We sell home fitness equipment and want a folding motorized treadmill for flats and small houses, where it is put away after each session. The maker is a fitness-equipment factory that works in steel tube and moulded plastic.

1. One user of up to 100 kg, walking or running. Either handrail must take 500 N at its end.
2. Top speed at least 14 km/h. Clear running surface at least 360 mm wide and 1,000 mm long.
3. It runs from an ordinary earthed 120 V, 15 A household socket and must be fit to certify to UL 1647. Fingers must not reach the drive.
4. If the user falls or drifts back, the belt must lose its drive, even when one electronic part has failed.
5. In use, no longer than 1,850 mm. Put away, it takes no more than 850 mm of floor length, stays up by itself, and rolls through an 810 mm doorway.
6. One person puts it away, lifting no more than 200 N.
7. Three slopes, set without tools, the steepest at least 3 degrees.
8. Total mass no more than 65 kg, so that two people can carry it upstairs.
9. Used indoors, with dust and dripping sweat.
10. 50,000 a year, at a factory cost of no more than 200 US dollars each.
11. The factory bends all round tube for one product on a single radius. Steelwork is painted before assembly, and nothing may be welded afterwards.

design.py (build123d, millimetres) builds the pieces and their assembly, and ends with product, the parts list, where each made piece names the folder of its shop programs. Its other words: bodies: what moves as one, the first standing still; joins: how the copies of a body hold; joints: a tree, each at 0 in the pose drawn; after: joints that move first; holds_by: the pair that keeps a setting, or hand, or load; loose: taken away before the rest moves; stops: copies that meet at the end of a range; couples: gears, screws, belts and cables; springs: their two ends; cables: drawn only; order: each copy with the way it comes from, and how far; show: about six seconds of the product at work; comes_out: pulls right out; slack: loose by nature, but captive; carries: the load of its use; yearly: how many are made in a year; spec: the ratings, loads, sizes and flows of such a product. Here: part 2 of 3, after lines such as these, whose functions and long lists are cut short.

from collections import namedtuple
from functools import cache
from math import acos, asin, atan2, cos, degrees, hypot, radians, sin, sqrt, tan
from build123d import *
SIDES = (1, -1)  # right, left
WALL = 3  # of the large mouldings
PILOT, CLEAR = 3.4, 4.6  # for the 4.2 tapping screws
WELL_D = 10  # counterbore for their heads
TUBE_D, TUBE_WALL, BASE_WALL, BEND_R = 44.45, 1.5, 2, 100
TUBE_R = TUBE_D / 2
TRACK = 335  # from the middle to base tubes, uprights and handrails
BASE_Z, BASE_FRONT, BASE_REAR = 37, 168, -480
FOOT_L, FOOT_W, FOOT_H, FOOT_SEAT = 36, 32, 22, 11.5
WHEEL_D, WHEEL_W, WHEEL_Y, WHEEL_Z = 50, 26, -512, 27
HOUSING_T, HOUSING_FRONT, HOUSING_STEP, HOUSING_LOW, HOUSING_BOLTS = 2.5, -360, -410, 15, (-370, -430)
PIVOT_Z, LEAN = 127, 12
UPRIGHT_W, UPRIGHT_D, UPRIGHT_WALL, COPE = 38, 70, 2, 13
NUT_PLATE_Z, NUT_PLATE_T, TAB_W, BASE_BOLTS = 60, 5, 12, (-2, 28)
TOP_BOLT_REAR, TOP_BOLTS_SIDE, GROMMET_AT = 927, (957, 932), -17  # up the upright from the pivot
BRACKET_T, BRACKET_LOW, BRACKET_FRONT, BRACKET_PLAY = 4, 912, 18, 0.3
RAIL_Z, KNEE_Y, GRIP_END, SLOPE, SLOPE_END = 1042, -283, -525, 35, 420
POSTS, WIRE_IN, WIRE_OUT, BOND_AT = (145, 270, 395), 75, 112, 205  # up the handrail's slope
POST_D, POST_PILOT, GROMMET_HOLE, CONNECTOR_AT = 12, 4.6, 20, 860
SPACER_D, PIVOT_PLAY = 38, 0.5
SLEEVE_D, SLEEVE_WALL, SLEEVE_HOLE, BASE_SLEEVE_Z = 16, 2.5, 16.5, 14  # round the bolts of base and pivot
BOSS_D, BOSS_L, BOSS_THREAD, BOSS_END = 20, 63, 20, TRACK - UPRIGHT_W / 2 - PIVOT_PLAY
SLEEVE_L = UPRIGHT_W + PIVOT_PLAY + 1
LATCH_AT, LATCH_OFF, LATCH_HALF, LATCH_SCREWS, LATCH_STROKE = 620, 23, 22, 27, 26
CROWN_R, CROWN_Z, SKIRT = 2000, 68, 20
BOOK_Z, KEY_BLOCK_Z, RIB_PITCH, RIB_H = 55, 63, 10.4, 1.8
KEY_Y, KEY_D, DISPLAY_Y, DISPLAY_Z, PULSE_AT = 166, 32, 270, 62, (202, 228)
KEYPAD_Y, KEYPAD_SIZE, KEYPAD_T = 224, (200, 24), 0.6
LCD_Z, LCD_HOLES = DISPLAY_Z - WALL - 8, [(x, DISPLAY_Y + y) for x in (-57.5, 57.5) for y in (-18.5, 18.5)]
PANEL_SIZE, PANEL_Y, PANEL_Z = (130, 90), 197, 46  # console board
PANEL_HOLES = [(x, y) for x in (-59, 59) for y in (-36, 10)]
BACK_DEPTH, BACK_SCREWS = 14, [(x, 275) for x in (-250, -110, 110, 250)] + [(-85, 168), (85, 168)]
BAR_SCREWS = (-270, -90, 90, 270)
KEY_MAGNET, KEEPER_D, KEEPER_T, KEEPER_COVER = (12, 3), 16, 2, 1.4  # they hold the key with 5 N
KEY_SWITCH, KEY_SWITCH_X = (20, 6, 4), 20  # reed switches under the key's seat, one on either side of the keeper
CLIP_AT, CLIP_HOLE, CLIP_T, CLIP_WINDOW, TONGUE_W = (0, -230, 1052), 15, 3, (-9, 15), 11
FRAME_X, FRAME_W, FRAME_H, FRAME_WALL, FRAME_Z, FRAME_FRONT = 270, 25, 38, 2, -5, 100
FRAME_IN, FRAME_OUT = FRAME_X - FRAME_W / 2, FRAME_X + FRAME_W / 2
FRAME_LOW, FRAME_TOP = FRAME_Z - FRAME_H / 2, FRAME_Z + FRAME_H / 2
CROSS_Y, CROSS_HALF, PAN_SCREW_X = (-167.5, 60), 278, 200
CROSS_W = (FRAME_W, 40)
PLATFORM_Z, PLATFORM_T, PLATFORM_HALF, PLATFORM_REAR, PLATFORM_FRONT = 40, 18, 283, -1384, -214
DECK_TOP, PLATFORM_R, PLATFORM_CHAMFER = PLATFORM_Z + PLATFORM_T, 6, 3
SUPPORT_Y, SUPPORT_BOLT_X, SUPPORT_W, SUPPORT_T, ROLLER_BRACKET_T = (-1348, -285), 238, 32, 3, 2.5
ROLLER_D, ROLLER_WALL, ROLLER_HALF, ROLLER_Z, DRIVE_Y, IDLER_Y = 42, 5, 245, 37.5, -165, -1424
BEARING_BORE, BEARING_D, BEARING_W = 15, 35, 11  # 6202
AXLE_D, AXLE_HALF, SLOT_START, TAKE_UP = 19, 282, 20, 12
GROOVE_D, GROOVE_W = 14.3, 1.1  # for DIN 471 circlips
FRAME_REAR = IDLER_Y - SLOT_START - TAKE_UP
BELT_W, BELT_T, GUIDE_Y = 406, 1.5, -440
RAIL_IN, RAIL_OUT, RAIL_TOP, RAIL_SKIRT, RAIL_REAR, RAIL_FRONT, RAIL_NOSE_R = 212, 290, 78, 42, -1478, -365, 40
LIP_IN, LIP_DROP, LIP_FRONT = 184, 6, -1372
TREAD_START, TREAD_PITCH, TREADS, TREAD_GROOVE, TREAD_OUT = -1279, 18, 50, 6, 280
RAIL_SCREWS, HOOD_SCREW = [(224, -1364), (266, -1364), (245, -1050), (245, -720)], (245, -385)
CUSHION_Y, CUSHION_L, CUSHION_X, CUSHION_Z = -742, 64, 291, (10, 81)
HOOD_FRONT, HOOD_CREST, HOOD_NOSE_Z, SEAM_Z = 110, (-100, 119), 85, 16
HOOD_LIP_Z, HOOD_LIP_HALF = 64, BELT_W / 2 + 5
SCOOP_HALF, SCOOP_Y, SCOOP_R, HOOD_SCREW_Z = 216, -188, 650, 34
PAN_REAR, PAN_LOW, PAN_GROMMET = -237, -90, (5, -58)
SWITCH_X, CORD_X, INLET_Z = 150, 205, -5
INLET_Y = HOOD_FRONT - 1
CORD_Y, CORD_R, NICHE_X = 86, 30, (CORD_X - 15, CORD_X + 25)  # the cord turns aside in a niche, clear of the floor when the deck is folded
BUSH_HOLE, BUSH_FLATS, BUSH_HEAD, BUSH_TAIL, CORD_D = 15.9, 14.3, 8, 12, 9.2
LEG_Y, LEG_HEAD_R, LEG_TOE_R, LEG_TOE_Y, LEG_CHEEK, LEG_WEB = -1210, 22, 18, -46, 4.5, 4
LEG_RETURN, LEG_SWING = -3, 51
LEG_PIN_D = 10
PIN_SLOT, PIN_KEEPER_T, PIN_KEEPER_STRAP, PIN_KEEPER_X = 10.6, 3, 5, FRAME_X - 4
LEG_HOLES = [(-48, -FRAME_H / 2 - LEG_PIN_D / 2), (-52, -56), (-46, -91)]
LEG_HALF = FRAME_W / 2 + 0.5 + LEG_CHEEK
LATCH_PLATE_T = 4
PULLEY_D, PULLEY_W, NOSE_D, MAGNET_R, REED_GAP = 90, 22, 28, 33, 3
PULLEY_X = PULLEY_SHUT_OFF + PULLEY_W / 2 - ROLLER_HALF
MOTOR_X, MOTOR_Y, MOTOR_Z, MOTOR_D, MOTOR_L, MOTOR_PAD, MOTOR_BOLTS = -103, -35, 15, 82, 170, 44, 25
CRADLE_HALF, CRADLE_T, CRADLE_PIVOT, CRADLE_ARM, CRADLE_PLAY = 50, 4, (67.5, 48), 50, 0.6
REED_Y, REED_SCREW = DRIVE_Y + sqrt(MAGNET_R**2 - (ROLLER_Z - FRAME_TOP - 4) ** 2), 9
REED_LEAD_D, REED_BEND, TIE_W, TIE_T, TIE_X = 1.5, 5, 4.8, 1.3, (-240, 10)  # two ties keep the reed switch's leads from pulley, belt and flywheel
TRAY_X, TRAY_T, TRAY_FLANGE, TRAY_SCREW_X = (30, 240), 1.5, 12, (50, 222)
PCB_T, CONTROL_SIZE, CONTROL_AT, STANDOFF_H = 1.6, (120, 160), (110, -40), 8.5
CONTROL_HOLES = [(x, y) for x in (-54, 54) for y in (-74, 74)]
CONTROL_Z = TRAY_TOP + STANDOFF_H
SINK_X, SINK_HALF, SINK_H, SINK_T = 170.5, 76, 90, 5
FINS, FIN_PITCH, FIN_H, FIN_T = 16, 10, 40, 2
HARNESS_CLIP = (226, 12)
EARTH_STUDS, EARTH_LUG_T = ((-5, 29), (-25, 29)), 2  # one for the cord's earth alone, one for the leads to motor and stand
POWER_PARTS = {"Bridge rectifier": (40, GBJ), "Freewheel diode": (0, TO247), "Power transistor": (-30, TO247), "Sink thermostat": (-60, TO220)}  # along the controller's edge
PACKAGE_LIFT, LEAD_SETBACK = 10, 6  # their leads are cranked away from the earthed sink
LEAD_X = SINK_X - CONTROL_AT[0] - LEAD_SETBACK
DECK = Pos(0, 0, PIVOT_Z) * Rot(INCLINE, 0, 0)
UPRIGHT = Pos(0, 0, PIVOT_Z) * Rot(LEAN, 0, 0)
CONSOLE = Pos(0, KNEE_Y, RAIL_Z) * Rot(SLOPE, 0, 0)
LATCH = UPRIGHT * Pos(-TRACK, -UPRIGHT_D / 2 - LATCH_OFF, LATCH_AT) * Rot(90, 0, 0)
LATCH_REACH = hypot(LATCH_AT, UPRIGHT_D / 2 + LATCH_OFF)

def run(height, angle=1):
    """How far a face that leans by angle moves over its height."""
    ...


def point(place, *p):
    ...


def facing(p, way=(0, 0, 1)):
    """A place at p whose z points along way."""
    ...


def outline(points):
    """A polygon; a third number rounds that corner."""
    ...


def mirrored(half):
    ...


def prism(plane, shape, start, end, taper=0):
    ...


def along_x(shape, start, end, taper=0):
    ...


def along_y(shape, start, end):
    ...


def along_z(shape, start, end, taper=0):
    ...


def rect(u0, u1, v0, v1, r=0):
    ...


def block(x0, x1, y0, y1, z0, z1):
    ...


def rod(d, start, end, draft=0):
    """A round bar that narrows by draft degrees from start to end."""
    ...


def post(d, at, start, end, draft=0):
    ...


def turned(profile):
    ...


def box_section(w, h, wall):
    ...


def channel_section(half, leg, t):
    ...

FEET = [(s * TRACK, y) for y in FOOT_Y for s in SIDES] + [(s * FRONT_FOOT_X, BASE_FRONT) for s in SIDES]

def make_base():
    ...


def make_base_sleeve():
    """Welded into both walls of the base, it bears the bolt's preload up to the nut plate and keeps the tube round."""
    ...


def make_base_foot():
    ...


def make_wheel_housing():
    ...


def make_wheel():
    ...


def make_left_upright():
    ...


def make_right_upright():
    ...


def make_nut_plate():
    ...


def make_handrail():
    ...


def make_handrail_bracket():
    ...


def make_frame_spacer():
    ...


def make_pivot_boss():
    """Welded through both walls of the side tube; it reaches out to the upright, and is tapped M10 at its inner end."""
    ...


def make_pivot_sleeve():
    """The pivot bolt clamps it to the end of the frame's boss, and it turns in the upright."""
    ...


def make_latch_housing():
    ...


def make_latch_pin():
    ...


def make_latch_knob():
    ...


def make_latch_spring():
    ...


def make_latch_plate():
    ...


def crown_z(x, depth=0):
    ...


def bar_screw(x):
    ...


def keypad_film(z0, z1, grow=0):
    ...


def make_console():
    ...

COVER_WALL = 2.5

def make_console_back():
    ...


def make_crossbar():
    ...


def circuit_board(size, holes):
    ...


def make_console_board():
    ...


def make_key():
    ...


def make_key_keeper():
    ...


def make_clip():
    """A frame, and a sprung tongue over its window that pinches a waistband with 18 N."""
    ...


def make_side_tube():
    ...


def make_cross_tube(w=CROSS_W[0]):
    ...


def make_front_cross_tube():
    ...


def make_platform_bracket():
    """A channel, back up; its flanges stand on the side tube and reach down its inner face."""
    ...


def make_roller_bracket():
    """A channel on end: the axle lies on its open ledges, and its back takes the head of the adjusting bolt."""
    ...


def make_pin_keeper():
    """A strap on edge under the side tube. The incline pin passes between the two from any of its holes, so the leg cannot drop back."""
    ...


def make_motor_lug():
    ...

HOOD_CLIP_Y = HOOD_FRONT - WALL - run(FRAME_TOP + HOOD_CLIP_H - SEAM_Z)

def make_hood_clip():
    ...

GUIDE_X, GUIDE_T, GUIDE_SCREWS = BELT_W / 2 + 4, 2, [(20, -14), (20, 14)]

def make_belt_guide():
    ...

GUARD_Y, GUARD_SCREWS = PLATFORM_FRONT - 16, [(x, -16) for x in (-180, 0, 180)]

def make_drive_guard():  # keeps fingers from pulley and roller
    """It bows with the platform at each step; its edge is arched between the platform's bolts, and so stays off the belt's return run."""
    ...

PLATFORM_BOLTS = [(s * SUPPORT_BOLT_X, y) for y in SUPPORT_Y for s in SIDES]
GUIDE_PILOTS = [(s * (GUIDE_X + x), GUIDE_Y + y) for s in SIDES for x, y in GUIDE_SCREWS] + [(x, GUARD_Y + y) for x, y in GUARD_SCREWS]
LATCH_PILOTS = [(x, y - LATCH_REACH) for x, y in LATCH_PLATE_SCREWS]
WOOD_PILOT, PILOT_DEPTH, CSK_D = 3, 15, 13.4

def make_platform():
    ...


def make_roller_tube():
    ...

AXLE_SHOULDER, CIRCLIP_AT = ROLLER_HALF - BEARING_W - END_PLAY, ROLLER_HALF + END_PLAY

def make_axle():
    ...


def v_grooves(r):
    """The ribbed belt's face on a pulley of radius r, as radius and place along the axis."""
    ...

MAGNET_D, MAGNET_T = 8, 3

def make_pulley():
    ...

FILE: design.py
def make_cushion():
    """A ribbed pad beside the foot rail, on a hollow block that carries the platform."""
    (low, top), half, inner = CUSHION_Z, CUSHION_L / 2, FRAME_IN - CUSHION_X
    with BuildPart() as cushion:
        add(along_x([(-half + 3, low, 12), (half - 3, low, 12), (half, top, 8), (-half, top, 8)], 0, 11, 4))
        with BuildSketch(Plane.YZ.offset(11)):
            with Locations((0, (low + top) / 2)):
                with GridLocations(12, 1, 4, 1):
                    SlotOverall(top - low - 12, 6, rotation=90)
                with Locations((0, -10)):
                    RectangleRounded(30, 16, 2)
        extrude(amount=-6, mode=Mode.SUBTRACT)
        add(along_x(rect(-22, 22, FRAME_TOP, PLATFORM_Z, 3), 0, inner))
        add([rod(9, (inner, y, 27), (-4, y, 27)) for y in (-13.5, 13.5)], mode=Mode.SUBTRACT)
        add([post(WELL_D, (FRAME_X - CUSHION_X, 0), FRAME_TOP + 4, PLATFORM_Z), post(CLEAR, (FRAME_X - CUSHION_X, 0), FRAME_TOP, PLATFORM_Z)], mode=Mode.SUBTRACT)
    return cushion.part

# ---------------------------------------------------------------- foot rails, hood and pan

def rail_body(inset):
    """The right foot rail as a solid, inset under its skin."""
    low, top, out, inner = FRAME_LOW - 10, RAIL_TOP - inset, RAIL_OUT - inset, RAIL_IN + inset

    def side(top, r, front):
        return [(RAIL_REAR + inset - run(10, 2), low), (RAIL_REAR + inset + run(top - FRAME_LOW, 2), top, r - inset), (front, top), (front + run(top - low), low)]

    with BuildPart() as body:
        add(along_x(side(top, RAIL_NOSE_R, RAIL_FRONT - 1 + 2 * inset), inner - 5, out + 5))
        add(along_y([(inner + run(z - top), z) for z in (-50, 100)] + [(out - run(z - top), z) for z in (100, -50)], RAIL_REAR - 5, 0), mode=Mode.INTERSECT)
        for way, r in ((1, 9), (-1, 4)):
            flank = max(body.faces(), key=lambda f: way * f.normal_at().X)
            fillet([e for e in flank.edges() if e.center().Z > low + 1 and e.center().Y < RAIL_FRONT - 5], r - inset)
        lip = along_x(side(top - LIP_DROP, RAIL_NOSE_R - LIP_DROP, LIP_FRONT + inset), LIP_IN - 10, inner + 5)
        add(lip if inset else lip & along_y([(LIP_IN - 3.2, low - 5), (LIP_IN + 3, top), (out, top), (out, low - 5)], RAIL_REAR - 5, 0))
    return body.part


def rail_trim():
    """What is cut away under the rail's rims."""
    low = FRAME_LOW - 80
    skirt = [(RAIL_REAR - 80, low), (RAIL_REAR - 80, FRAME_LOW), (-1358, FRAME_LOW, 15), (-1298, RAIL_SKIRT, 25), (RAIL_FRONT + 80, RAIL_SKIRT), (RAIL_FRONT + 80, low)]
    corner = [(LIP_IN - 80, low), (LIP_IN - 80, 0), (LIP_IN - 1.3, 0), (LIP_IN - 1.2, FRAME_LOW, 20), (FRAME_X, FRAME_LOW), (FRAME_X, low)]
    return [along_x(skirt, FRAME_X, RAIL_OUT + 80), along_y(corner, RAIL_REAR - 80, RAIL_REAR + 12), block(LIP_IN - 80, FRAME_X, RAIL_REAR + 12, RAIL_FRONT + 80, low, DECK_TOP)]


def rail_wells():
    return [(at, DECK_TOP) for at in RAIL_SCREWS] + [(HOOD_SCREW, DECK_TOP + WALL)]


def rail_bolt_hole():
    return rod(11, (FRAME_X, RAIL_REAR - 80, ROLLER_Z), (FRAME_X, RAIL_REAR + 7, ROLLER_Z))


@cache
def make_right_foot_rail():
    skin, tread_end = rail_body(WALL / 2), TREAD_START + TREADS * TREAD_PITCH + TREAD_GROOVE
    with BuildPart() as rail:
        add(rail_body(0))
        add([rail_body(WALL), *rail_trim(), rail_bolt_hole()], mode=Mode.SUBTRACT)
        add([along_z(rect(RAIL_IN + 1.2, RAIL_OUT - 1.5, y - 0.9, y + 0.9), RAIL_TOP - 2.5, DECK_TOP, 0.6) & skin for y in range(-1285, -420, 84)])  # ribs
        add([post(WELL_D + 5, at, RAIL_TOP - 2, z, 1) for at, z in rail_wells()])
        add([post(WELL_D, at, RAIL_TOP, z + WALL, 1) for at, z in rail_wells()] + [post(CLEAR + 1, at, z, RAIL_TOP) for at, z in rail_wells()], mode=Mode.SUBTRACT)
        with BuildSketch(Plane.XY.offset(RAIL_TOP)):  # a sunk panel, with the treads standing in it
            add(outline([(LIP_IN, TREAD_START), (TREAD_OUT, TREAD_START, 9), (TREAD_OUT, tread_end), (LIP_IN, tread_end)]))
            with Locations(*[(LIP_IN - 1, TREAD_START + TREAD_GROOVE + k * TREAD_PITCH) for k in range(TREADS)]):
                Rectangle(TREAD_OUT - LIP_IN - 2, TREAD_PITCH - TREAD_GROOVE, align=Align.MIN, mode=Mode.SUBTRACT)
        extrude(amount=-1, mode=Mode.SUBTRACT)
    return rail.part


def make_left_foot_rail():
    return make_right_foot_rail().mirror(Plane.YZ)


def hood_body(inset):
    rear, front, half = RAIL_FRONT + 0.3 + inset, HOOD_FRONT - inset, RAIL_OUT + 1 - inset
    start, nose = (rear + run(RAIL_TOP - DECK_TOP), RAIL_TOP - inset), (front - run(HOOD_NOSE_Z - SEAM_Z), HOOD_NOSE_Z - inset)
    with BuildPart() as body:
        with BuildSketch(Plane.YZ):
            with BuildLine():
                ThreePointArc(start, (HOOD_CREST[0], HOOD_CREST[1] - inset), nose)
                Polyline(nose, (front + run(SEAM_Z), 0), (rear - run(DECK_TOP), 0), start)
            make_face()
        extrude(amount=half + 5, both=True)
        add(along_y(mirrored([(half + run(SEAM_Z), 0), (half - run(130 - SEAM_Z), 130)]), rear - 5, front + 5), mode=Mode.INTERSECT)
        fillet([e for e in body.edges() if e.center().Y > rear + 5 and e.center().Z > 5], 9 - inset)
        lip, r = RAIL_TOP + 2 - 0.9 * inset, SCOOP_R + inset
        scoop = turned([(0, -5), (r - run(lip + 5, 2), -5), (r, lip, 8 - inset), (r + 160, lip + 53), (0, lip + 53)])
        flanks = along_y(mirrored([(SCOOP_HALF + inset - run(HOOD_LIP_Z + 5, 3), -5), (SCOOP_HALF + inset + run(70, 3), HOOD_LIP_Z + 70)]), rear - 10, front)
        add(Pos(0, SCOOP_Y - SCOOP_R) * scoop & flanks, mode=Mode.SUBTRACT)
    return body.part


def hood_trim():
    far = RAIL_OUT + 80
    rim = [(RAIL_FRONT - 110, -60), (RAIL_FRONT - 110, RAIL_SKIRT), (PAN_REAR - 5, RAIL_SKIRT, 18), (PAN_REAR + 2, SEAM_Z), (HOOD_FRONT + 80, SEAM_Z), (HOOD_FRONT + 80, -60)]
    inner = RAIL_OUT - WALL - 0.5
    return [along_x(rim, -far, far), rod(SPACER_D + 4, (-far, 0, 0), (far, 0, 0)), block(-inner, inner, RAIL_FRONT - 110, -300, 0, DECK_TOP),
            *[block(-half, half, RAIL_FRONT - 110, -120, 0, z) for half, z in ((SCOOP_HALF + 5, DECK_TOP + 1), (HOOD_LIP_HALF, HOOD_LIP_Z))]]


def hood_front_holes():
    """Two screw holes, and the slots by which warm air leaves."""
    with BuildSketch() as holes:
        with Locations(*[(s * FRAME_X, HOOD_SCREW_Z) for s in SIDES]):
            Circle(CLEAR / 2)
        with Locations((0, 54)):
            with GridLocations(14, 1, 35, 1):
                SlotOverall(40, 4, rotation=90)
    return along_y(holes.sketch, HOOD_FRONT - 6, HOOD_FRONT + 80).solids()


def make_hood():
    x, y = HOOD_SCREW
    with BuildPart() as hood:
        add(hood_body(0))
        add([hood_body(WALL), *hood_trim(), *hood_front_holes()], mode=Mode.SUBTRACT)
        for s in SIDES:  # tabs under the foot rails
            add(along_z(rect(s * x - 20, s * x + 20, y - 14, RAIL_FRONT + 2), DECK_TOP, DECK_TOP + WALL))
            add(post(CLEAR, (s * x, y), DECK_TOP, RAIL_TOP), mode=Mode.SUBTRACT)
        lip = [(HOOD_FRONT - 2.5, 75), (HOOD_FRONT + 5, 75.2), (HOOD_FRONT + 5, 76), (HOOD_FRONT - 2.5, 77)]  # sheds sweat ahead of the vents
        add(along_x(lip, -250, 250) & along_z(mirrored([(243, HOOD_FRONT - 3), (242.8, HOOD_FRONT + 6)]), 70, 80))
    return hood.part


def cord_niche(grow):  # open to the front and below
    left, right = NICHE_X
    return along_z(rect(left - grow, right + grow, CORD_Y + 0.5 - grow, HOOD_FRONT + 20, 2 + grow), INLET_Z + 14 + grow, PAN_LOW - 5, -1)


def pan_body(inset):
    top, half = SEAM_Z + 20, RAIL_OUT + 1 - inset
    side = [(PAN_REAR - 0.5, top + inset), (PAN_REAR + 1, -26, 15), (-185, -62, 30), (-116, -52, 14), (-85, PAN_LOW, 25), (HOOD_FRONT - run(SEAM_Z - PAN_LOW), PAN_LOW, 62), (HOOD_FRONT + run(top + inset - SEAM_Z), top + inset)]
    with BuildSketch() as profile:
        add(outline(side))
        if inset:
            offset(amount=-inset, kind=Kind.INTERSECTION)
    with BuildPart() as body:
        add(along_x(profile.sketch, -half - 5, half + 5))
        add(along_y(mirrored([(half - run(120, 1.5), SEAM_Z - 120), (half + run(30, 1.5), SEAM_Z + 30)]), PAN_REAR - 5, HOOD_FRONT + 5), mode=Mode.INTERSECT)
        fillet([e for e in body.edges() if abs(e.center().X) > half - 10 and e.center().Z < top - 1], 5 - inset)
        add(cord_niche(inset), mode=Mode.SUBTRACT)
    return body.part


def pan_trim():
    far, notch = RAIL_OUT + 80, SPACER_D / 2 + 2
    gap = [(FRAME_OUT + 1.5, SEAM_Z + 1), (FRAME_OUT + 0.5, FRAME_LOW - 1), (FRAME_IN - 1, FRAME_LOW - 1), (FRAME_IN - 2, 12)]  # for side tubes and belt
    return [block(-far, far, PAN_REAR - 80, HOOD_FRONT + 80, SEAM_Z, SEAM_Z + 80), along_y(mirrored(gap), PAN_REAR - 80, PAN_REAR + 12),
            along_x(mirrored([(notch + 1, SEAM_Z + 1), (notch - 1, -notch, notch - 2)]), -far, far)]


PAN_WELLS = [((s * PAN_SCREW_X, y), FRAME_LOW - w) for y, w in zip(CROSS_Y, CROSS_W) for s in SIDES]  # place, and seat under the tube


def pan_inlet():
    """Flat seats in the front wall and its niche, with the cut-outs of breaker and cord bush."""
    def seat(x, y, w, h, end=HOOD_FRONT + 80):
        return block(x - w / 2, x + w / 2, y, end, INLET_Z - h / 2, INLET_Z + h / 2)

    bush = rod(BUSH_HOLE, (CORD_X, CORD_Y - 4, INLET_Z), (CORD_X, CORD_Y, INLET_Z)) & seat(CORD_X, CORD_Y - 4, BUSH_HOLE + 1, BUSH_FLATS)
    return [seat(SWITCH_X, INLET_Y, 44, 30) + seat(SWITCH_X, INLET_Y - 4, 28.7, 22), seat(CORD_X, CORD_Y, 22, 20) + bush]


def pan_grommet_hole():
    return rod(GROMMET_HOLE, (RAIL_OUT - 7, *PAN_GROMMET), (RAIL_OUT + 80, *PAN_GROMMET))


def make_belly_pan():
    with BuildPart() as pan:
        add(pan_body(0))
        add([pan_body(WALL), *pan_trim(), *pan_inlet(), pan_grommet_hole()], mode=Mode.SUBTRACT)
        add([post(WELL_D + 7, at, PAN_LOW, z, 1) & pan_body(WALL / 2) for at, z in PAN_WELLS])
        add([post(WELL_D + 2, at, PAN_LOW - 1, z - WALL, 1) for at, z in PAN_WELLS] + [post(CLEAR, at, PAN_LOW, z) for at, z in PAN_WELLS], mode=Mode.SUBTRACT)
        with BuildSketch(Plane.XY.offset(PAN_LOW)):  # vents
            with Locations((-170, -15), (-80, -15), (110, -15), (200, -15)):
                with GridLocations(1, 13, 1, 7):
                    SlotOverall(70, 5)
        extrude(amount=WALL, mode=Mode.SUBTRACT)
    return pan.part


# ---------------------------------------------------------------- incline legs

LEG_DROP = point(DECK, 0, LEG_Y + LEG_TOE_Y, FRAME_Z).Z  # the toe stands on the floor
LEG_TOE = (LEG_TOE_Y, LEG_TOE_R - LEG_DROP)


def leg_outline():
    def on(centre, r, angle):
        return centre[0] + r * cos(radians(angle)), centre[1] + r * sin(radians(angle))

    head, toe = [on((0, 0), LEG_HEAD_R, a) for a in (115, 50, -15)], [on(LEG_TOE, LEG_TOE_R, a) for a in (-40, -110, 185)]
    with BuildSketch() as sketch:
        with BuildLine():
            ThreePointArc(*head)
            ThreePointArc(*toe)
            TangentArc(head[2], toe[0], tangent=on((0, 0), 1, -105))
            ThreePointArc(toe[2], (-61, -28), head[0])
        make_face()
    return sketch.sketch


def leg_fork():
    """The gap between the cheeks. It opens toward the frame; the webs that are left at toe and head stop the leg both ways, and the pin keeper passes between them."""
    gap, swung = FRAME_W / 2 + 0.5, Rot(LEG_SWING, 0, 0)
    _, y, z = point(swung.inverse(), 0, *LEG_TOE)
    window, toe = [(-27, 0), (-29, -45), (-74, -45), (-76, 0)], [(y, 0), (y, z), (y + LEG_WEB - LEG_TOE_R, z), (y + LEG_WEB - LEG_TOE_R - 0.5, 0)]
    with BuildSketch() as hollow:
        add(leg_outline())
        offset(amount=-LEG_WEB)
    with BuildPart() as fork:
        add(along_x(hollow.sketch, -LEG_HALF, LEG_HALF))
        add([Rot(angle, 0, 0) * block(-LEG_HALF, LEG_HALF, -170, 70, -FRAME_H / 2, 130) for angle in (LEG_RETURN, LEG_SWING)])
        add([swung * along_x(room, -LEG_HALF, LEG_HALF) for room in (window, toe)])
        add(swung * along_y(mirrored([(gap - 0.3, -70), (gap - 0.3 + run(200, 0.5), 130)]), -170, 70), mode=Mode.INTERSECT)
    return fork.part

def make_incline_leg():
    with BuildPart() as leg:
        add(along_x(leg_outline(), 0, LEG_HALF, 1))
        fillet(leg.faces().sort_by(Axis.X)[-1].edges(), 1.5)
        with BuildSketch(Plane.YZ.offset(LEG_HALF)):
            Circle(16)
        extrude(amount=-0.6, mode=Mode.SUBTRACT)  # seat for the washer
        with Locations((0, *LEG_TOE)):  # tread
            add([Rot(15 * k - 37.5, 0, 0) * rod(1.6, (0, 0, -LEG_TOE_R), (LEG_HALF, 0, -LEG_TOE_R), -1.2) for k in range(6)], mode=Mode.SUBTRACT)
        mirror(about=Plane.YZ)
        add(leg_fork(), mode=Mode.SUBTRACT)
        add([rod(d, (-LEG_HALF, *at), (LEG_HALF, *at)) for d, at in [(8.4, (0, 0)), *[(LEG_PIN_D + 0.3, at) for at in LEG_HOLES]]], mode=Mode.SUBTRACT)
    return leg.part


LEG_PIN_L, LEG_PIN_GRIP, GRIP_LOOP = 2 * LEG_HALF + 7, 35, 36
RING_BORE, RING_CORD, RING_GROOVE, RING_AT = 8, 1.5, 2, -2 * LEG_HALF - 1.6  # an O-ring beyond the far cheek keeps the pin in


def incline_pin_blank():
    r = LEG_PIN_D / 2
    return turned([(0, -LEG_PIN_L), (r, -LEG_PIN_L, 3), (r, LEG_PIN_GRIP - 0.8), (r - 0.8, LEG_PIN_GRIP), (0, LEG_PIN_GRIP)])


def make_incline_pin():
    return incline_pin_blank() - Pos(0, 0, RING_AT - RING_GROOVE / 2) * make_ring(RING_BORE, LEG_PIN_D + 1, RING_GROOVE)

def make_pin_grip():
    """A sleeve moulded over the pin, with a finger loop standing on it; z is the pin's axis."""
    h, l, band = GRIP_LOOP, LEG_PIN_GRIP + WALL, 3.4
    with BuildPart() as grip:
        add(prism(Plane.XZ, [(0, 3), (h, 3, 8), (h, l, 8), (0, l)], 0, 5, 2))
        add(prism(Plane.XZ, rect(-5, h - band, 3 + band, l - band, 8 - band), 0, 5, -2), mode=Mode.SUBTRACT)
        mirror(about=Plane.XZ)
        add(post(LEG_PIN_D + 5, (0, 0), 0, l + 0.5))
        add(make_incline_pin(), mode=Mode.SUBTRACT)
    return grip.part


# ---------------------------------------------------------------- controller

def on_controller(x, y):
    return CONTROL_AT[0] + x, CONTROL_AT[1] + y


TRAY_SCREWS = [(x, y) for x in TRAY_SCREW_X for y in CROSS_Y]
SINK_PILOTS = [(4.5, s * (FINS / 2 - 1) * FIN_PITCH) for s in SIDES]
SINK_SCREWS = [(SINK_X + x, CONTROL_AT[1] + y) for x, y in SINK_PILOTS]
STANDOFF_HOLE, HARNESS_SCREW = 4.2, (HARNESS_CLIP[0], HARNESS_CLIP[1] + 11)


def make_electronics_bracket():
    middle, half = sum(TRAY_X) / 2, (TRAY_X[1] - TRAY_X[0]) / 2
    with BuildPart() as tray:
        with Locations((middle, 0, 0)):
            add(along_y(channel_section(half, TRAY_FLANGE, TRAY_T), CROSS_Y[0] - 12, CROSS_Y[1] + 12))
        for d, places in ((CLEAR, TRAY_SCREWS + SINK_SCREWS), (PILOT, [HARNESS_SCREW]), (STANDOFF_HOLE, [on_controller(*at) for at in CONTROL_HOLES])):
            with Locations(*places):
                Hole(d / 2)
        with BuildSketch():  # air rises through it between the sink's fins
            with Locations((SINK_X + SINK_T + FIN_H / 2, CONTROL_AT[1])):
                RectangleRounded(FIN_H - 10, 2 * SINK_HALF - 12, 4)
        extrude(amount=TRAY_T, mode=Mode.SUBTRACT)
    return tray.part


def make_earth_lug():
    (right, y), (left, _) = EARTH_STUDS
    with BuildPart() as lug:
        add(along_z(rect(left - 10, right + 10, y - 8, CROSS_Y[1] + 4, 3), 0, EARTH_LUG_T))
        with Locations(*EARTH_STUDS):
            Hole(4.5 / 2)
    return lug.part


def sink_section():
    """Upright fins; the outer two gaps are filled at their roots to take a screw."""
    with BuildSketch() as section:
        Rectangle(SINK_T, 2 * SINK_HALF, align=(Align.MIN, Align.CENTER))
        with Locations(((SINK_T + FIN_H) / 2, 0)):
            with GridLocations(1, FIN_PITCH, 1, FINS):
                Rectangle(SINK_T + FIN_H, FIN_T)
        with Locations(*SINK_PILOTS):
            Rectangle(2 * SINK_PILOTS[0][0], FIN_PITCH)
        fillet([v for v in section.vertices() if v.X > 1], 0.5)
    return section.sketch


SINK_TAPS = [(y, STANDOFF_H + PCB_T + PACKAGE_LIFT + package.hole_z) for y, package in POWER_PARTS.values()]
SINK_PILOT_D, SINK_PILOT_L = 3.7, 15


def make_heat_sink():
    with BuildPart() as sink:
        add(along_z(sink_section(), 0, SINK_H))
        with Locations(*SINK_PILOTS):
            add(turned([(0, 0), (SINK_PILOT_D / 2, 0), (SINK_PILOT_D / 2, SINK_PILOT_L), (0, SINK_PILOT_L + 0.3 * SINK_PILOT_D)]), mode=Mode.SUBTRACT)
        add([rod(3, (0, y, z), (SINK_T, y, z)) for y, z in SINK_TAPS], mode=Mode.SUBTRACT)  # M3
    return sink.part


def make_controller_board():
    with BuildPart() as board:
        add(circuit_board(CONTROL_SIZE, CONTROL_HOLES))
        for middle, package in POWER_PARTS.values():
            with Locations(*[(LEAD_X, middle + y) for y in package.leads]):
                Hole(package.drill / 2)
    return board.part


# ---------------------------------------------------------------- bought parts

SCREW_HEADS = {"ISO7380": {6: (10.5, 3.3), 8: (14, 4.4), 10: (17.5, 5.5)}, "ISO7045": {3: (5.6, 2.4), 4: (8, 3.1)}, "TAPPING": {2.9: (5.5, 2.4), 4.2: (8, 3.5), 4.8: (9.1, 4), 5.5: (10.5, 4.5)}}
NUTS = {4: (7, 3.2), 6: (10, 5.2), 8: (13, 6.8), 10: (16, 8.4)}  # across flats, height
WELD_NUTS = {8: (14, 6.5), 10: (17, 8)}  # DIN 928
STARS = {4: (4.3, 8, 0.5), 8: (8.4, 15, 0.8), 10: (10.5, 18, 0.9)}
GROMMET_BORE, GROMMET_D = 15, 25
CAP_FIT = 0.08
WASHERS = {6: (6.4, 12, 1.6), 8: (8.4, 16, 1.6), 10: (10.5, 20, 2)}


@cache
def make_screw(kind, d, length):
    tip = [(0, -length), (0.1 * d, -length), (d / 2, 0.8 * d - length)] if kind == "TAPPING" else [(0, -length), (d / 2 - 0.4, -length), (d / 2, 0.4 - length)]
    if kind == "ISO10642":
        top, head = 0, [(d / 2, (d - CSK_D) / 2), (CSK_D / 2, 0), (0, 0)]
    else:
        across, top = SCREW_HEADS[kind][d]
        head = [(d / 2, 0), (across / 2, 0), (across / 2, 0.35 * top, 0.2 * top), (0.27 * across, top), (0, top)]
    with BuildPart() as screw:
        add(turned(tip + head))
        with BuildSketch(Plane.XY.offset(top)):
            if kind in ("ISO7380", "ISO10642"):
                RegularPolygon(0.3 * d, 6, major_radius=False)
            else:
                Rectangle(0.8 * d, 0.2 * d)
                Rectangle(0.2 * d, 0.8 * d)
        extrude(amount=-0.35 * d, mode=Mode.SUBTRACT)
    return screw.part


@cache
def make_nut(d, locking=False):
    flats, h = NUTS[d]
    with BuildPart() as nut:
        with BuildSketch():
            RegularPolygon(flats / 2, 6, major_radius=False)
        extrude(amount=h)
        if locking:
            add(post(0.9 * flats, (0, 0), h, h + max(0.3 * d, 1.8)))
        Hole(d / 2)
    return nut.part


@cache
def make_weld_nut(d):
    side, h = WELD_NUTS[d]
    with BuildPart() as nut:
        Box(side, side, h, align=(Align.CENTER, Align.CENTER, Align.MIN))
        Hole(d / 2)
    return nut.part


@cache
def make_circlip():
    r = GROOVE_D / 2
    with BuildPart() as circlip:
        add([post(GROOVE_D + 3.5, (0, 0.45), 0, 1), post(GROOVE_D + 7.2, (0, 0), 0, 1) & block(-5, 5, -2 * r, 0, 0, 1)])
        add([post(GROOVE_D, (0, 0), 0, 1), block(-1.65, 1.65, -2 * r, 0, 0, 1), *[post(1.7, (s * 3.35, -8.4), 0, 1) for s in SIDES]], mode=Mode.SUBTRACT)
    return circlip.part


@cache
def make_ring(bore, d, h):
    return turned(rect(bore / 2, d / 2, 0, h))


@cache
def make_handrail_cap():
    r = TUBE_R - TUBE_WALL + CAP_FIT / 2
    return turned([(0, 3), (TUBE_R, 3, 2), (TUBE_R, 0), (r, 0), (r, -12), (r - 1, -14), (r - 2.2, -14), (r - 2.2, 0.5), (0, 0.5)])


@cache
def make_frame_cap():
    w, h = FRAME_W / 2, FRAME_H / 2
    with BuildPart() as cap:
        add(along_y(rect(-w, w, -h, h, 4), -3, 0))
        add(along_y(box_section(FRAME_W - 2 * FRAME_WALL + CAP_FIT, FRAME_H - 2 * FRAME_WALL + CAP_FIT, 1.5), 0, 12))
    return cap.part


@cache
def make_grommet(panel):
    a, b, c = GROMMET_BORE / 2, GROMMET_HOLE / 2, GROMMET_D / 2
    return turned([(a, 2), (c, 2, 0.8), (c, 0), (b, 0), (b, -panel), (c, -panel), (c, -panel - 2, 0.8), (a, -panel - 2)])


@cache
def make_handrail_grommet():
    """As it lies in the tube's wall; z = 0 is the tube's axis."""
    def wall(grow):
        return Rot(90, 0, 0) * Pos(0, 0, -TUBE_D) * make_ring(TUBE_D - 2 * (TUBE_WALL + grow), TUBE_D + 2 * grow, 2 * TUBE_D)

    return (make_ring(GROMMET_BORE, GROMMET_D, TUBE_D) & wall(2)) - (make_ring(GROMMET_HOLE, GROMMET_D + 1, TUBE_D) & wall(0))


def make_harness_connector():
    """Plug and socket, latched together; either passes the grommets."""
    return block(-5, 5, -4.2, 4.2, -12.5, 12.5) + block(-1.7, 1.7, 4.2, 6.6, -3, 9)


def make_harness_clip():
    with BuildPart() as clip:
        add([rod(8.4, (0, -5, 4.2), (0, 5, 4.2)), block(0, 16, -5, 5, 0, 2.4)])
        add([rod(6, (0, -5, 4.2), (0, 5, 4.2)), post(4.4, (11, 0), 0, 2.4)], mode=Mode.SUBTRACT)
    return clip.part


def make_cable_tie():
    """Drawn tight round the rear cross tube and the leads on its front face; the tail is cut off."""
    half = CROSS_W[0] / 2

    def loop(grow):
        return along_x(rect(-half - grow, half + REED_LEAD_D + grow, -half - grow, half + grow, 2 * FRAME_WALL + grow), -TIE_W / 2, TIE_W / 2)

    with BuildPart() as tie:
        add([loop(TIE_T), block(-4, 4, -half - 6, -half, -4, 4)])
        add(loop(0), mode=Mode.SUBTRACT)
    return tie.part


def make_cord_bush():
    r, bore = BUSH_HOLE / 2, CORD_D / 2
    with BuildPart() as bush:
        add(turned([(bore, 0), (r - 0.1, 0), (r - 0.1, -3.3), (r + 0.5, -3.3), (r - 0.9, -BUSH_TAIL), (bore, -BUSH_TAIL)]))
        Box(20, BUSH_FLATS - 0.2, 30, mode=Mode.INTERSECT)
        add(turned([(bore, 0), (r + 1.5, 0), (r + 1.5, BUSH_HEAD, 0.8), (bore, BUSH_HEAD)]))
    return bush.part


def make_edge_strip():
    """Its lips grip the bracket's flange where the wires cross; z = 0 is the cut edge."""
    t = TRAY_T / 2
    return along_y(mirrored([(t + 1.25, 1.5, 1), (t + 1.25, -5), (t - 0.15, -5), (t - 0.15, -3), (t, -3), (t, 0)]), CROSS_Y[0] - 10, CROSS_Y[1] + 10)


def make_breaker():
    with BuildPart() as breaker:
        add([along_z(rect(-15.5, 15.5, -12.5, 12.5, 1), 0, 2.2), block(-14.1, 14.1, -10.85, 10.85, -17, 0)])
        add([along_y([(s * 14.1, -2.6), (s * 14.9, -2.7), (s * 14.1, -11)], -5, 5) for s in SIDES])  # snap wedges
        add([block(x - 0.4, x + 0.4, -3.15, 3.15, -26, -17) for x in (-5, 5)])
        add(block(-13, 13, -10, 10, -5, 3), mode=Mode.SUBTRACT)
        add(rod(1.3, (0, -10.6, 1.1), (0, 10.6, 1.1)), mode=Mode.SUBTRACT)
    return breaker.part


def make_breaker_rocker():
    return Pos(0, 0, 1.1) * Rot(0, 8, 0) * (along_y(mirrored([(12, -2), (12.3, 3.2), (0.5, 1.4)]), -9.8, 9.8) + rod(1.2, (0, -10.5, 0), (0, 10.5, 0)))


def make_plug():
    with BuildPart() as plug:  # NEMA 5-15P
        add([along_z(rect(-13, 13, -13.5, 13.5, 8), 0, 26, 8), post(13, (0, 0), 26, 46, 3)])
        add([block(x - 0.75, x + 0.75, 2, 8.4, -17.5, 0) for x in (-6.35, 6.35)] + [post(4.75, (0, -6.7), -20.6, 0)])
    return plug.part


@cache
def make_earth_terminal():
    return make_ring(4.3, 8.5, 0.8) + block(3.5, 9, -2, 2, 0, 0.8) + rod(4.9, (7.8, 0, 2.45), (18.3, 0, 2.45))


def make_motor():
    half = MOTOR_L / 2
    with BuildPart() as motor:
        add([rod(MOTOR_D, (-half, 0, 0), (half, 0, 0)), rod(70, (half, 0, 0), (half + 15, 0, 0)), block(-40, 40, 30, MOTOR_PAD, -14, 14)])
        add([block(half + 15, half + 24, y - 3.15, y + 3.15, z - 0.4, z + 0.4) for y, z in ((-12, 20), (12, 20), (0, -20))])  # tabs for brushes and earth
        add([rod(15.05, (-half, 0, 0), (half, 0, 0)), *[rod(8, (s * MOTOR_BOLTS, MOTOR_PAD, 0), (s * MOTOR_BOLTS, MOTOR_PAD - 14, 0)) for s in SIDES]], mode=Mode.SUBTRACT)
    return motor.part


def make_motor_rotor():
    """Shaft and vaned flywheel with its grooved nose; z = 0 is the middle of the belt."""
    can, r = MOTOR_X - MOTOR_L / 2 - PULLEY_X, NOSE_D / 2
    with BuildPart() as rotor:
        add(turned([(0, -11), (r, -11), *v_grooves(r), (r, can - 28), (70, can - 28, 2), (70, can - 6, 2), (56, can - 6), (56, can - 18), (12, can - 18), (12, can - 0.2), (7.5, can - 0.2), (7.5, can + MOTOR_L - 0.2), (0, can + MOTOR_L - 0.2)]))
        with Locations((0, 0, can - 13)):
            with PolarLocations(42, 12):
                Box(30, 2, 10)
    return rotor.part


def make_motor_belt():
    big, small, span = PULLEY_D / 2, NOSE_D / 2, hypot(MOTOR_Y - DRIVE_Y, MOTOR_Z - ROLLER_Z)
    a = asin((big - small) / span)
    p, q, ribbed = (big * sin(a), big * cos(a)), (span + small * sin(a), small * cos(a)), v_grooves(0)
    with BuildPart() as belt:
        with BuildLine() as path:
            Line(p, q)
            ThreePointArc(q, (span + small, 0), (q[0], -q[1]))
            Line((q[0], -q[1]), (p[0], -p[1]))
            ThreePointArc((p[0], -p[1]), (-big, 0), p)
        with BuildSketch(Plane(origin=p, x_dir=(sin(a), cos(a), 0), z_dir=(cos(a), -sin(a), 0))):
            add(outline([*ribbed, (1.5, ribbed[-1][1]), (1.5, ribbed[0][1])]))
        sweep(path=path.wire())
    return belt.part


def make_walking_belt():
    with BuildSketch() as loop:
        SlotCenterToCenter(DRIVE_Y - IDLER_Y, ROLLER_D + 2 * BELT_T)
        SlotCenterToCenter(DRIVE_Y - IDLER_Y, ROLLER_D, mode=Mode.SUBTRACT)
    return along_x(loop.sketch, -BELT_W / 2, BELT_W / 2)


def make_reed_switch():
    tip = FRAME_X + PULLEY_X - PULLEY_W / 2 - REED_GAP
    return block(-11, tip, -4, 4, 0, 8) + block(-8, 8, 0, REED_SCREW + 6, 0, 3) - post(CLEAR, (0, REED_SCREW), 0, 3)


@cache
def make_power_part(p):
    """A power package; x = 0 is the sink's face, z = 0 the board's top."""
    root, foot, t, low = -p.pad - p.lead_at, -LEAD_SETBACK, p.lead_t / 2, -PCB_T - 1
    lead = [(root + t, PACKAGE_LIFT), (root + t, 6), (foot + t, 2), (foot + t, low), (foot - t, low), (foot - t, 2 + t), (root - t, 6 + t), (root - t, PACKAGE_LIFT)]
    with BuildPart() as package:
        add(block(-p.pad - p.thick, -p.pad, -p.width / 2, p.width / 2, PACKAGE_LIFT, PACKAGE_LIFT + p.height))
        add([along_y(lead, y - p.lead_w / 2, y + p.lead_w / 2) for y in p.leads])
        add(rod(3.4, (-9, 0, PACKAGE_LIFT + p.hole_z), (0, 0, PACKAGE_LIFT + p.hole_z)), mode=Mode.SUBTRACT)
    return package.part


@cache
def make_insulating_pad(p):
    z = PACKAGE_LIFT + p.hole_z
    return block(-p.pad, 0, -11, 11, PACKAGE_LIFT - 5, PACKAGE_LIFT + p.height + 3) - rod(3.2, (-1, 0, z), (0, 0, z))


def make_display():
    with BuildPart() as display:
        add([block(-61, 61, -22, 22, -PCB_T, 0), block(-54.5, 54.5, -16, 16, 0, 7.1)])
        add([post(3.5, (x, y - DISPLAY_Y), -PCB_T, 0) for x, y in LCD_HOLES], mode=Mode.SUBTRACT)
        with Locations((0, 0, 7.35)):
            with GridLocations(6, 10.3, 16, 2):
                Box(4.8, 9.7, 0.5)
    return display.part


def make_pulse_sensor():
    return block(-7, 7, -4.5, 4.5, -12, 0)


def make_key_switch():
    l, w, h = KEY_SWITCH
    return block(-l / 2, l / 2, -w / 2, w / 2, -h, 0)


def make_motor_relay():
    return block(-16, 16, -13.5, 13.5, 0, 20)


def with_screw(place, d, kind=WASHERS):
    """Where a screw or nut sits when a washer lies at place."""
    return place * Pos(0, 0, kind[d][2])


STUDS = [DECK * Pos(*at, FRAME_LOW + EARTH_LUG_T) for at in EARTH_STUDS] + [Pos(TRACK, 0, 0) * CONSOLE * Pos(0, BOND_AT, TUBE_R)]
EARTH_RINGS = [with_screw(STUDS[k], 4, STARS) * Pos(0, 0, lift) * Rot(0, 0, turn) for k, lift, turn in ((0, 0, 60), (1, 0, -120), (1, 0.8, -45), (2, 0, -90))]


if __name__ == "__main__":
    UP, DOWN = (0, 0, 1), (0, 0, -1)
    tapping = {length: make_screw("TAPPING", 4.2, length) for length in (9.5, 13, 16)}
    washer, star = ({d: make_ring(*size) for d, size in kind.items()} for kind in (WASHERS, STARS))
    foot, housing, wheel, nut_plate = make_base_foot(), make_wheel_housing(), make_wheel(), make_nut_plate()
    handrail, bracket, spacer, sleeve, boss, pin_keeper = make_handrail(), make_handrail_bracket(), make_frame_spacer(), make_pivot_sleeve(), make_pivot_boss(), make_pin_keeper()
    side_tube, support, roller_bracket, lug, hood_clip = make_side_tube(), make_platform_bracket(), make_roller_bracket(), make_motor_lug(), make_hood_clip()
    roller, axle, guide, cushion, leg, leg_pin, grip = make_roller_tube(), make_axle(), make_belt_guide(), make_cushion(), make_incline_leg(), make_incline_pin(), make_pin_grip()

    def both(x, y, z):
        """On the deck: a right-hand place, and the same turned round on the left."""
        return [DECK * Pos(s * x, y, z) * Rot(0, 0, 90 - 90 * s) for s in SIDES]

    def outward(x, y, z, way=1):
        return [facing((s * x, y, z), (s * way, 0, 0)) for s in SIDES]

    rails = [Pos(s * TRACK, 0, 0) * CONSOLE for s in SIDES]
    uprights = [Pos(s * TRACK, 0, 0) * UPRIGHT for s in SIDES]
    top_bolts = [u * p for s, u in zip(SIDES, uprights) for p in (facing((0, -UPRIGHT_D / 2, TOP_BOLT_REAR), (0, -1, 0)), *[facing((-s * UPRIGHT_W / 2, 0, z), (-s, 0, 0)) for z in TOP_BOLTS_SIDE])]
    top_nuts = [p * facing((0, 0, -UPRIGHT_WALL - BRACKET_T - gap), DOWN) for p, gap in zip(top_bolts, 2 * (0, BRACKET_PLAY, BRACKET_PLAY))]
    housing_nuts, base_bolts = ([facing((s * TRACK, y, z), DOWN) for s in SIDES for y in ys] for ys, z in ((HOUSING_BOLTS, BASE_Z - TUBE_R), (BASE_BOLTS, BASE_SLEEVE_Z)))
    motor_bolts = [DECK * facing((MOTOR_X + s * MOTOR_BOLTS, MOTOR_Y + MOTOR_PAD + CRADLE_T, MOTOR_Z), (0, 1, 0)) for s in SIDES]

    pivots = outward(BOSS_END + SLEEVE_L, 0, PIVOT_Z)
    rollers = [DECK * Pos(0, y, ROLLER_Z) * Rot(0, 90, 0) for y in (DRIVE_Y, IDLER_Y)]
    bearings = [r * Pos(0, 0, z) for r in rollers for z in (ROLLER_HALF - BEARING_W, -ROLLER_HALF)]
    pulley = rollers[0] * Pos(0, 0, PULLEY_X)
    adjusters = [DECK * facing((s * FRAME_X, y, ROLLER_Z), (0, way, 0)) for y, way in ((DRIVE_Y + SLOT_START, 1), (FRAME_REAR, -1)) for s in SIDES]
    cradle = DECK * Pos(MOTOR_X, *CRADLE_PIVOT)
    lug_faces = (CRADLE_HALF + CRADLE_PLAY + CRADLE_T, -CRADLE_HALF - CRADLE_T)
    controller = DECK * Pos(*CONTROL_AT, CONTROL_Z)
    power = {name: DECK * Pos(SINK_X, CONTROL_AT[1] + y, CONTROL_Z + PCB_T) for name, (y, _) in POWER_PARTS.items()}
    tabs = [power[name] * facing((-p.pad - p.thick, 0, PACKAGE_LIFT + p.hole_z), (-1, 0, 0)) for name, (_, p) in POWER_PARTS.items()]
    inlet = [DECK * Pos(x, y, INLET_Z) * Rot(-90, 0, 0) for x, y in ((SWITCH_X, INLET_Y), (CORD_X, CORD_Y))]

    leg_washers = [DECK * facing((s * FRAME_X + way * s * (LEG_HALF - 0.6), LEG_Y, FRAME_Z), (way * s, 0, 0)) for way in SIDES for s in SIDES]
    leg_pins = [DECK * Pos(s * (FRAME_X + LEG_HALF), LEG_Y + LEG_HOLES[0][0], FRAME_Z + LEG_HOLES[0][1]) * Rot(0, 90 * s, 0) * Rot(0, 0, 90 + 90 * s) for s in SIDES]
    key = CONSOLE * Pos(0, KEY_Y, KEY_BLOCK_Z)
    covers = BACK_SCREWS + [bar_screw(x) for x in BAR_SCREWS]

    assembly = Compound(children=[
        Pos(0, 0, BASE_Z) * make_base(),  # Base-1
        *[Pos(s * TRACK, y, BASE_SLEEVE_Z) * make_base_sleeve() for s in SIDES for y in BASE_BOLTS],  # Base sleeve
        *[Pos(x, y) * Rot(0, 0, 90 * (y == BASE_FRONT)) * foot for x, y in FEET],  # Base foot
        *[facing((x, y, FOOT_SEAT), DOWN) * tapping[16] for x, y in FEET],  # Foot screw
        *[Pos(s * TRACK, WHEEL_Y, BASE_Z) * housing for s in SIDES],  # Wheel housing
        *[Pos(s * TRACK, y, BASE_Z + TUBE_R + HOUSING_T) * make_screw("ISO7380", 6, 55) for s in SIDES for y in HOUSING_BOLTS],  # Housing bolt
        *[p * make_nut(6, True) for p in housing_nuts],  # Housing nut
        *[p * wheel for p in outward(TRACK, WHEEL_Y, WHEEL_Z)],  # Wheel
        *[p * make_screw("ISO7380", 10, 65) for p in outward(TRACK + TUBE_R + HOUSING_T, WHEEL_Y, WHEEL_Z)],  # Wheel bolt
        *[p * make_nut(10, True) for p in outward(TRACK - TUBE_R - HOUSING_T, WHEEL_Y, WHEEL_Z, -1)],  # Wheel nut
        uprights[0] * make_right_upright(),  # Right upright-1
        uprights[1] * make_left_upright(),  # Left upright-1
        *[Pos(s * TRACK, 0, NUT_PLATE_Z) * nut_plate for s in SIDES],  # Nut plate
        *[Pos(s * TRACK, y, NUT_PLATE_Z + NUT_PLATE_T) * make_weld_nut(10) for s in SIDES for y in BASE_BOLTS],  # Base nut
        *[p * star[10] for p in base_bolts],  # Base washer
        *[with_screw(p, 10, STARS) * make_screw("ISO7380", 10, 60) for p in base_bolts],  # Base bolt
        uprights[0] * facing((0, -UPRIGHT_D / 2, GROMMET_AT), (0, -1, 0)) * make_grommet(UPRIGHT_WALL),  # Upright grommet-1
        *[p * handrail for p in rails],  # Handrail
        *[p * bracket for p in uprights],  # Handrail bracket
        *[p * make_handrail_cap() for s, r in zip(SIDES, rails) for p in (facing((s * TRACK, GRIP_END, RAIL_Z), (0, -1, 0)), r * facing((0, SLOPE_END, 0), (0, 1, 0)))],  # Handrail cap
        *[rails[0] * Pos(0, y, 0) * Rot(0, turn, 0) * make_handrail_grommet() for y, turn in ((WIRE_IN, 180), (WIRE_OUT, 0))],  # Handrail grommet
        uprights[0] * Pos(0, 0, CONNECTOR_AT) * make_harness_connector(),  # Harness connector-1
        *[p * make_weld_nut(8) for p in top_nuts],  # Handrail nut
        *[p * star[8] for p in top_bolts],  # Handrail washer
        *[with_screw(p, 8, STARS) * make_screw("ISO7380", 8, 16) for p in top_bolts],  # Handrail bolt
        LATCH * make_latch_housing(),  # Latch housing-1
        *[LATCH * Pos(0, s * LATCH_SCREWS, WALL - LATCH_OFF) * make_screw("TAPPING", 4.8, 13) for s in SIDES],  # Latch screw
        LATCH * Rot(0, 90, 0) * make_latch_pin(),  # Latch pin-1
        LATCH * Pos(WALL - LATCH_HALF, 0, 0) * Rot(0, 90, 0) * make_latch_spring(),  # Latch spring-1
        LATCH * Pos(-LATCH_HALF, 0, 0) * Rot(0, -90, 0) * make_latch_knob(),  # Latch knob-1
        CONSOLE * make_console(),  # Console-1
        CONSOLE * make_console_back(),  # Console back-1
        CONSOLE * make_crossbar(),  # Crossbar-1
        *[CONSOLE * facing((x, y, crown_z(x, SKIRT - 2) - COVER_WALL), DOWN) * tapping[13] for x, y in covers],  # Cover screw
        *[p * facing((0, y, -TUBE_R), DOWN) * make_screw("TAPPING", 5.5, 19) for p in rails for y in POSTS],  # Console screw
        CONSOLE * Pos(0, PANEL_Y, PANEL_Z) * make_console_board(),  # Console board-1
        CONSOLE * Pos(0, DISPLAY_Y, LCD_Z) * make_display(),  # Display-1
        *[CONSOLE * facing(p, DOWN) * make_screw("TAPPING", 2.9, 9.5) for p in [(x, PANEL_Y + y, PANEL_Z) for x, y in PANEL_HOLES] + [(*at, LCD_Z - PCB_T) for at in LCD_HOLES]],  # Board screw
        CONSOLE * keypad_film(0, KEYPAD_T),  # Keypad-1
        CONSOLE * Pos(*PULSE_AT, crown_z(PULSE_AT[0]) + 1) * make_pulse_sensor(),  # Pulse sensor-1
        key * Pos(0, 0, -KEEPER_COVER - KEEPER_T) * make_key_keeper(),  # Key keeper-1
        *[key * Pos(s * KEY_SWITCH_X, 0, -WALL) * make_key_switch() for s in SIDES],  # Key switch
        key * make_key(),  # Key-1
        key * post(KEY_MAGNET[0], (0, 0), 0, KEY_MAGNET[1]),  # Key magnet-1
        Pos(*CLIP_AT) * Rot(90, 0, 0) * make_clip(),  # Clip-1
        *[DECK * Pos(s * FRAME_X, 0, FRAME_Z) * side_tube for s in SIDES],  # Side tube
        DECK * Pos(0, CROSS_Y[0], FRAME_LOW - CROSS_W[0] / 2) * make_cross_tube(),  # Cross tube-1
        DECK * Pos(0, CROSS_Y[1], FRAME_LOW - CROSS_W[1] / 2) * make_front_cross_tube(),  # Front cross tube-1
        *[p * support for y in SUPPORT_Y for p in both(FRAME_IN, y, PLATFORM_Z)],  # Platform bracket
        *[DECK * Pos(s * FRAME_X, y, ROLLER_Z) * Rot(0, 0, turn) * roller_bracket for y, turn in ((DRIVE_Y + SLOT_START, 180), (FRAME_REAR, 0)) for s in SIDES],  # Roller bracket
        *[cradle * Pos(x, 0, 0) * Plane.YZ.location * lug for x in (lug_faces[0] - CRADLE_T, lug_faces[1])],  # Motor lug
        *[DECK * Pos(s * FRAME_X, HOOD_CLIP_Y, FRAME_TOP) * hood_clip for s in SIDES],  # Hood clip
        *[p * boss for p in outward(BOSS_END - BOSS_L, 0, PIVOT_Z)],  # Pivot boss
        *[DECK * Pos(s * PIN_KEEPER_X - PIN_KEEPER_T / 2, LEG_Y, FRAME_LOW) * Plane.YZ.location * pin_keeper for s in SIDES],  # Pin keeper
        *[DECK * Pos(s * FRAME_X, FRAME_REAR, FRAME_Z) * make_frame_cap() for s in SIDES],  # Frame cap
        *[p * spacer for p in outward(BOSS_END, 0, PIVOT_Z, -1)],  # Frame spacer
        *[p * sleeve for p in outward(BOSS_END, 0, PIVOT_Z)],  # Pivot sleeve
        *[p * washer[10] for p in pivots],  # Pivot washer
        *[with_screw(p, 10) * make_screw("ISO7380", 10, 110) for p in pivots],  # Pivot bolt
        *[p * axle for p in rollers],  # Axle
        *[p * roller for p in rollers],  # Roller tube
        *[p * make_ring(BEARING_BORE, 21.4, BEARING_W) for p in bearings],  # Inner ring
        *[p * make_ring(21.6, BEARING_D, BEARING_W) for p in bearings],  # Outer ring
        *[r * facing((0, 0, s * CIRCLIP_AT), (0, 0, s)) * make_circlip() for r in rollers for s in SIDES],  # Circlip
        pulley * make_pulley(),  # Pulley-1
        pulley * Pos(MAGNET_R, 0, -PULLEY_W / 2) * post(MAGNET_D, (0, 0), 0, MAGNET_T),  # Pulley magnet-1
        *[p * washer[6] for p in adjusters],  # Adjusting washer
        *[with_screw(p, 6) * make_screw("ISO7380", 6, 50) for p in adjusters],  # Adjusting bolt
        DECK * Pos(0, 0, PLATFORM_Z) * make_platform(),  # Platform-1
        *[DECK * Pos(x, y, DECK_TOP) * make_screw("ISO10642", 6, 30) for x, y in PLATFORM_BOLTS],  # Platform bolt
        *[DECK * facing((x, y, PLATFORM_Z - SUPPORT_T), DOWN) * make_nut(6, True) for x, y in PLATFORM_BOLTS],  # Platform nut
        *[p * guide for p in both(GUIDE_X, GUIDE_Y, PLATFORM_Z)],  # Belt guide
        DECK * Pos(0, GUARD_Y, PLATFORM_Z) * make_drive_guard(),  # Drive guard-1
        *[DECK * facing((*at, PLATFORM_Z - t), DOWN) * tapping[16] for at, t in zip(GUIDE_PILOTS, 4 * [GUIDE_T] + 3 * [WALL])],  # Guide screw
        DECK * Pos(0, -LATCH_REACH, PLATFORM_Z) * make_latch_plate(),  # Latch plate-1
        *[DECK * facing((x, y, PLATFORM_Z - LATCH_PLATE_T), DOWN) * tapping[16] for x, y in LATCH_PILOTS],  # Plate screw
        *[p * cushion for p in both(CUSHION_X, CUSHION_Y, 0)],  # Cushion
        *[p * tapping[13] for p in both(FRAME_X, CUSHION_Y, FRAME_TOP + 4)],  # Cushion screw
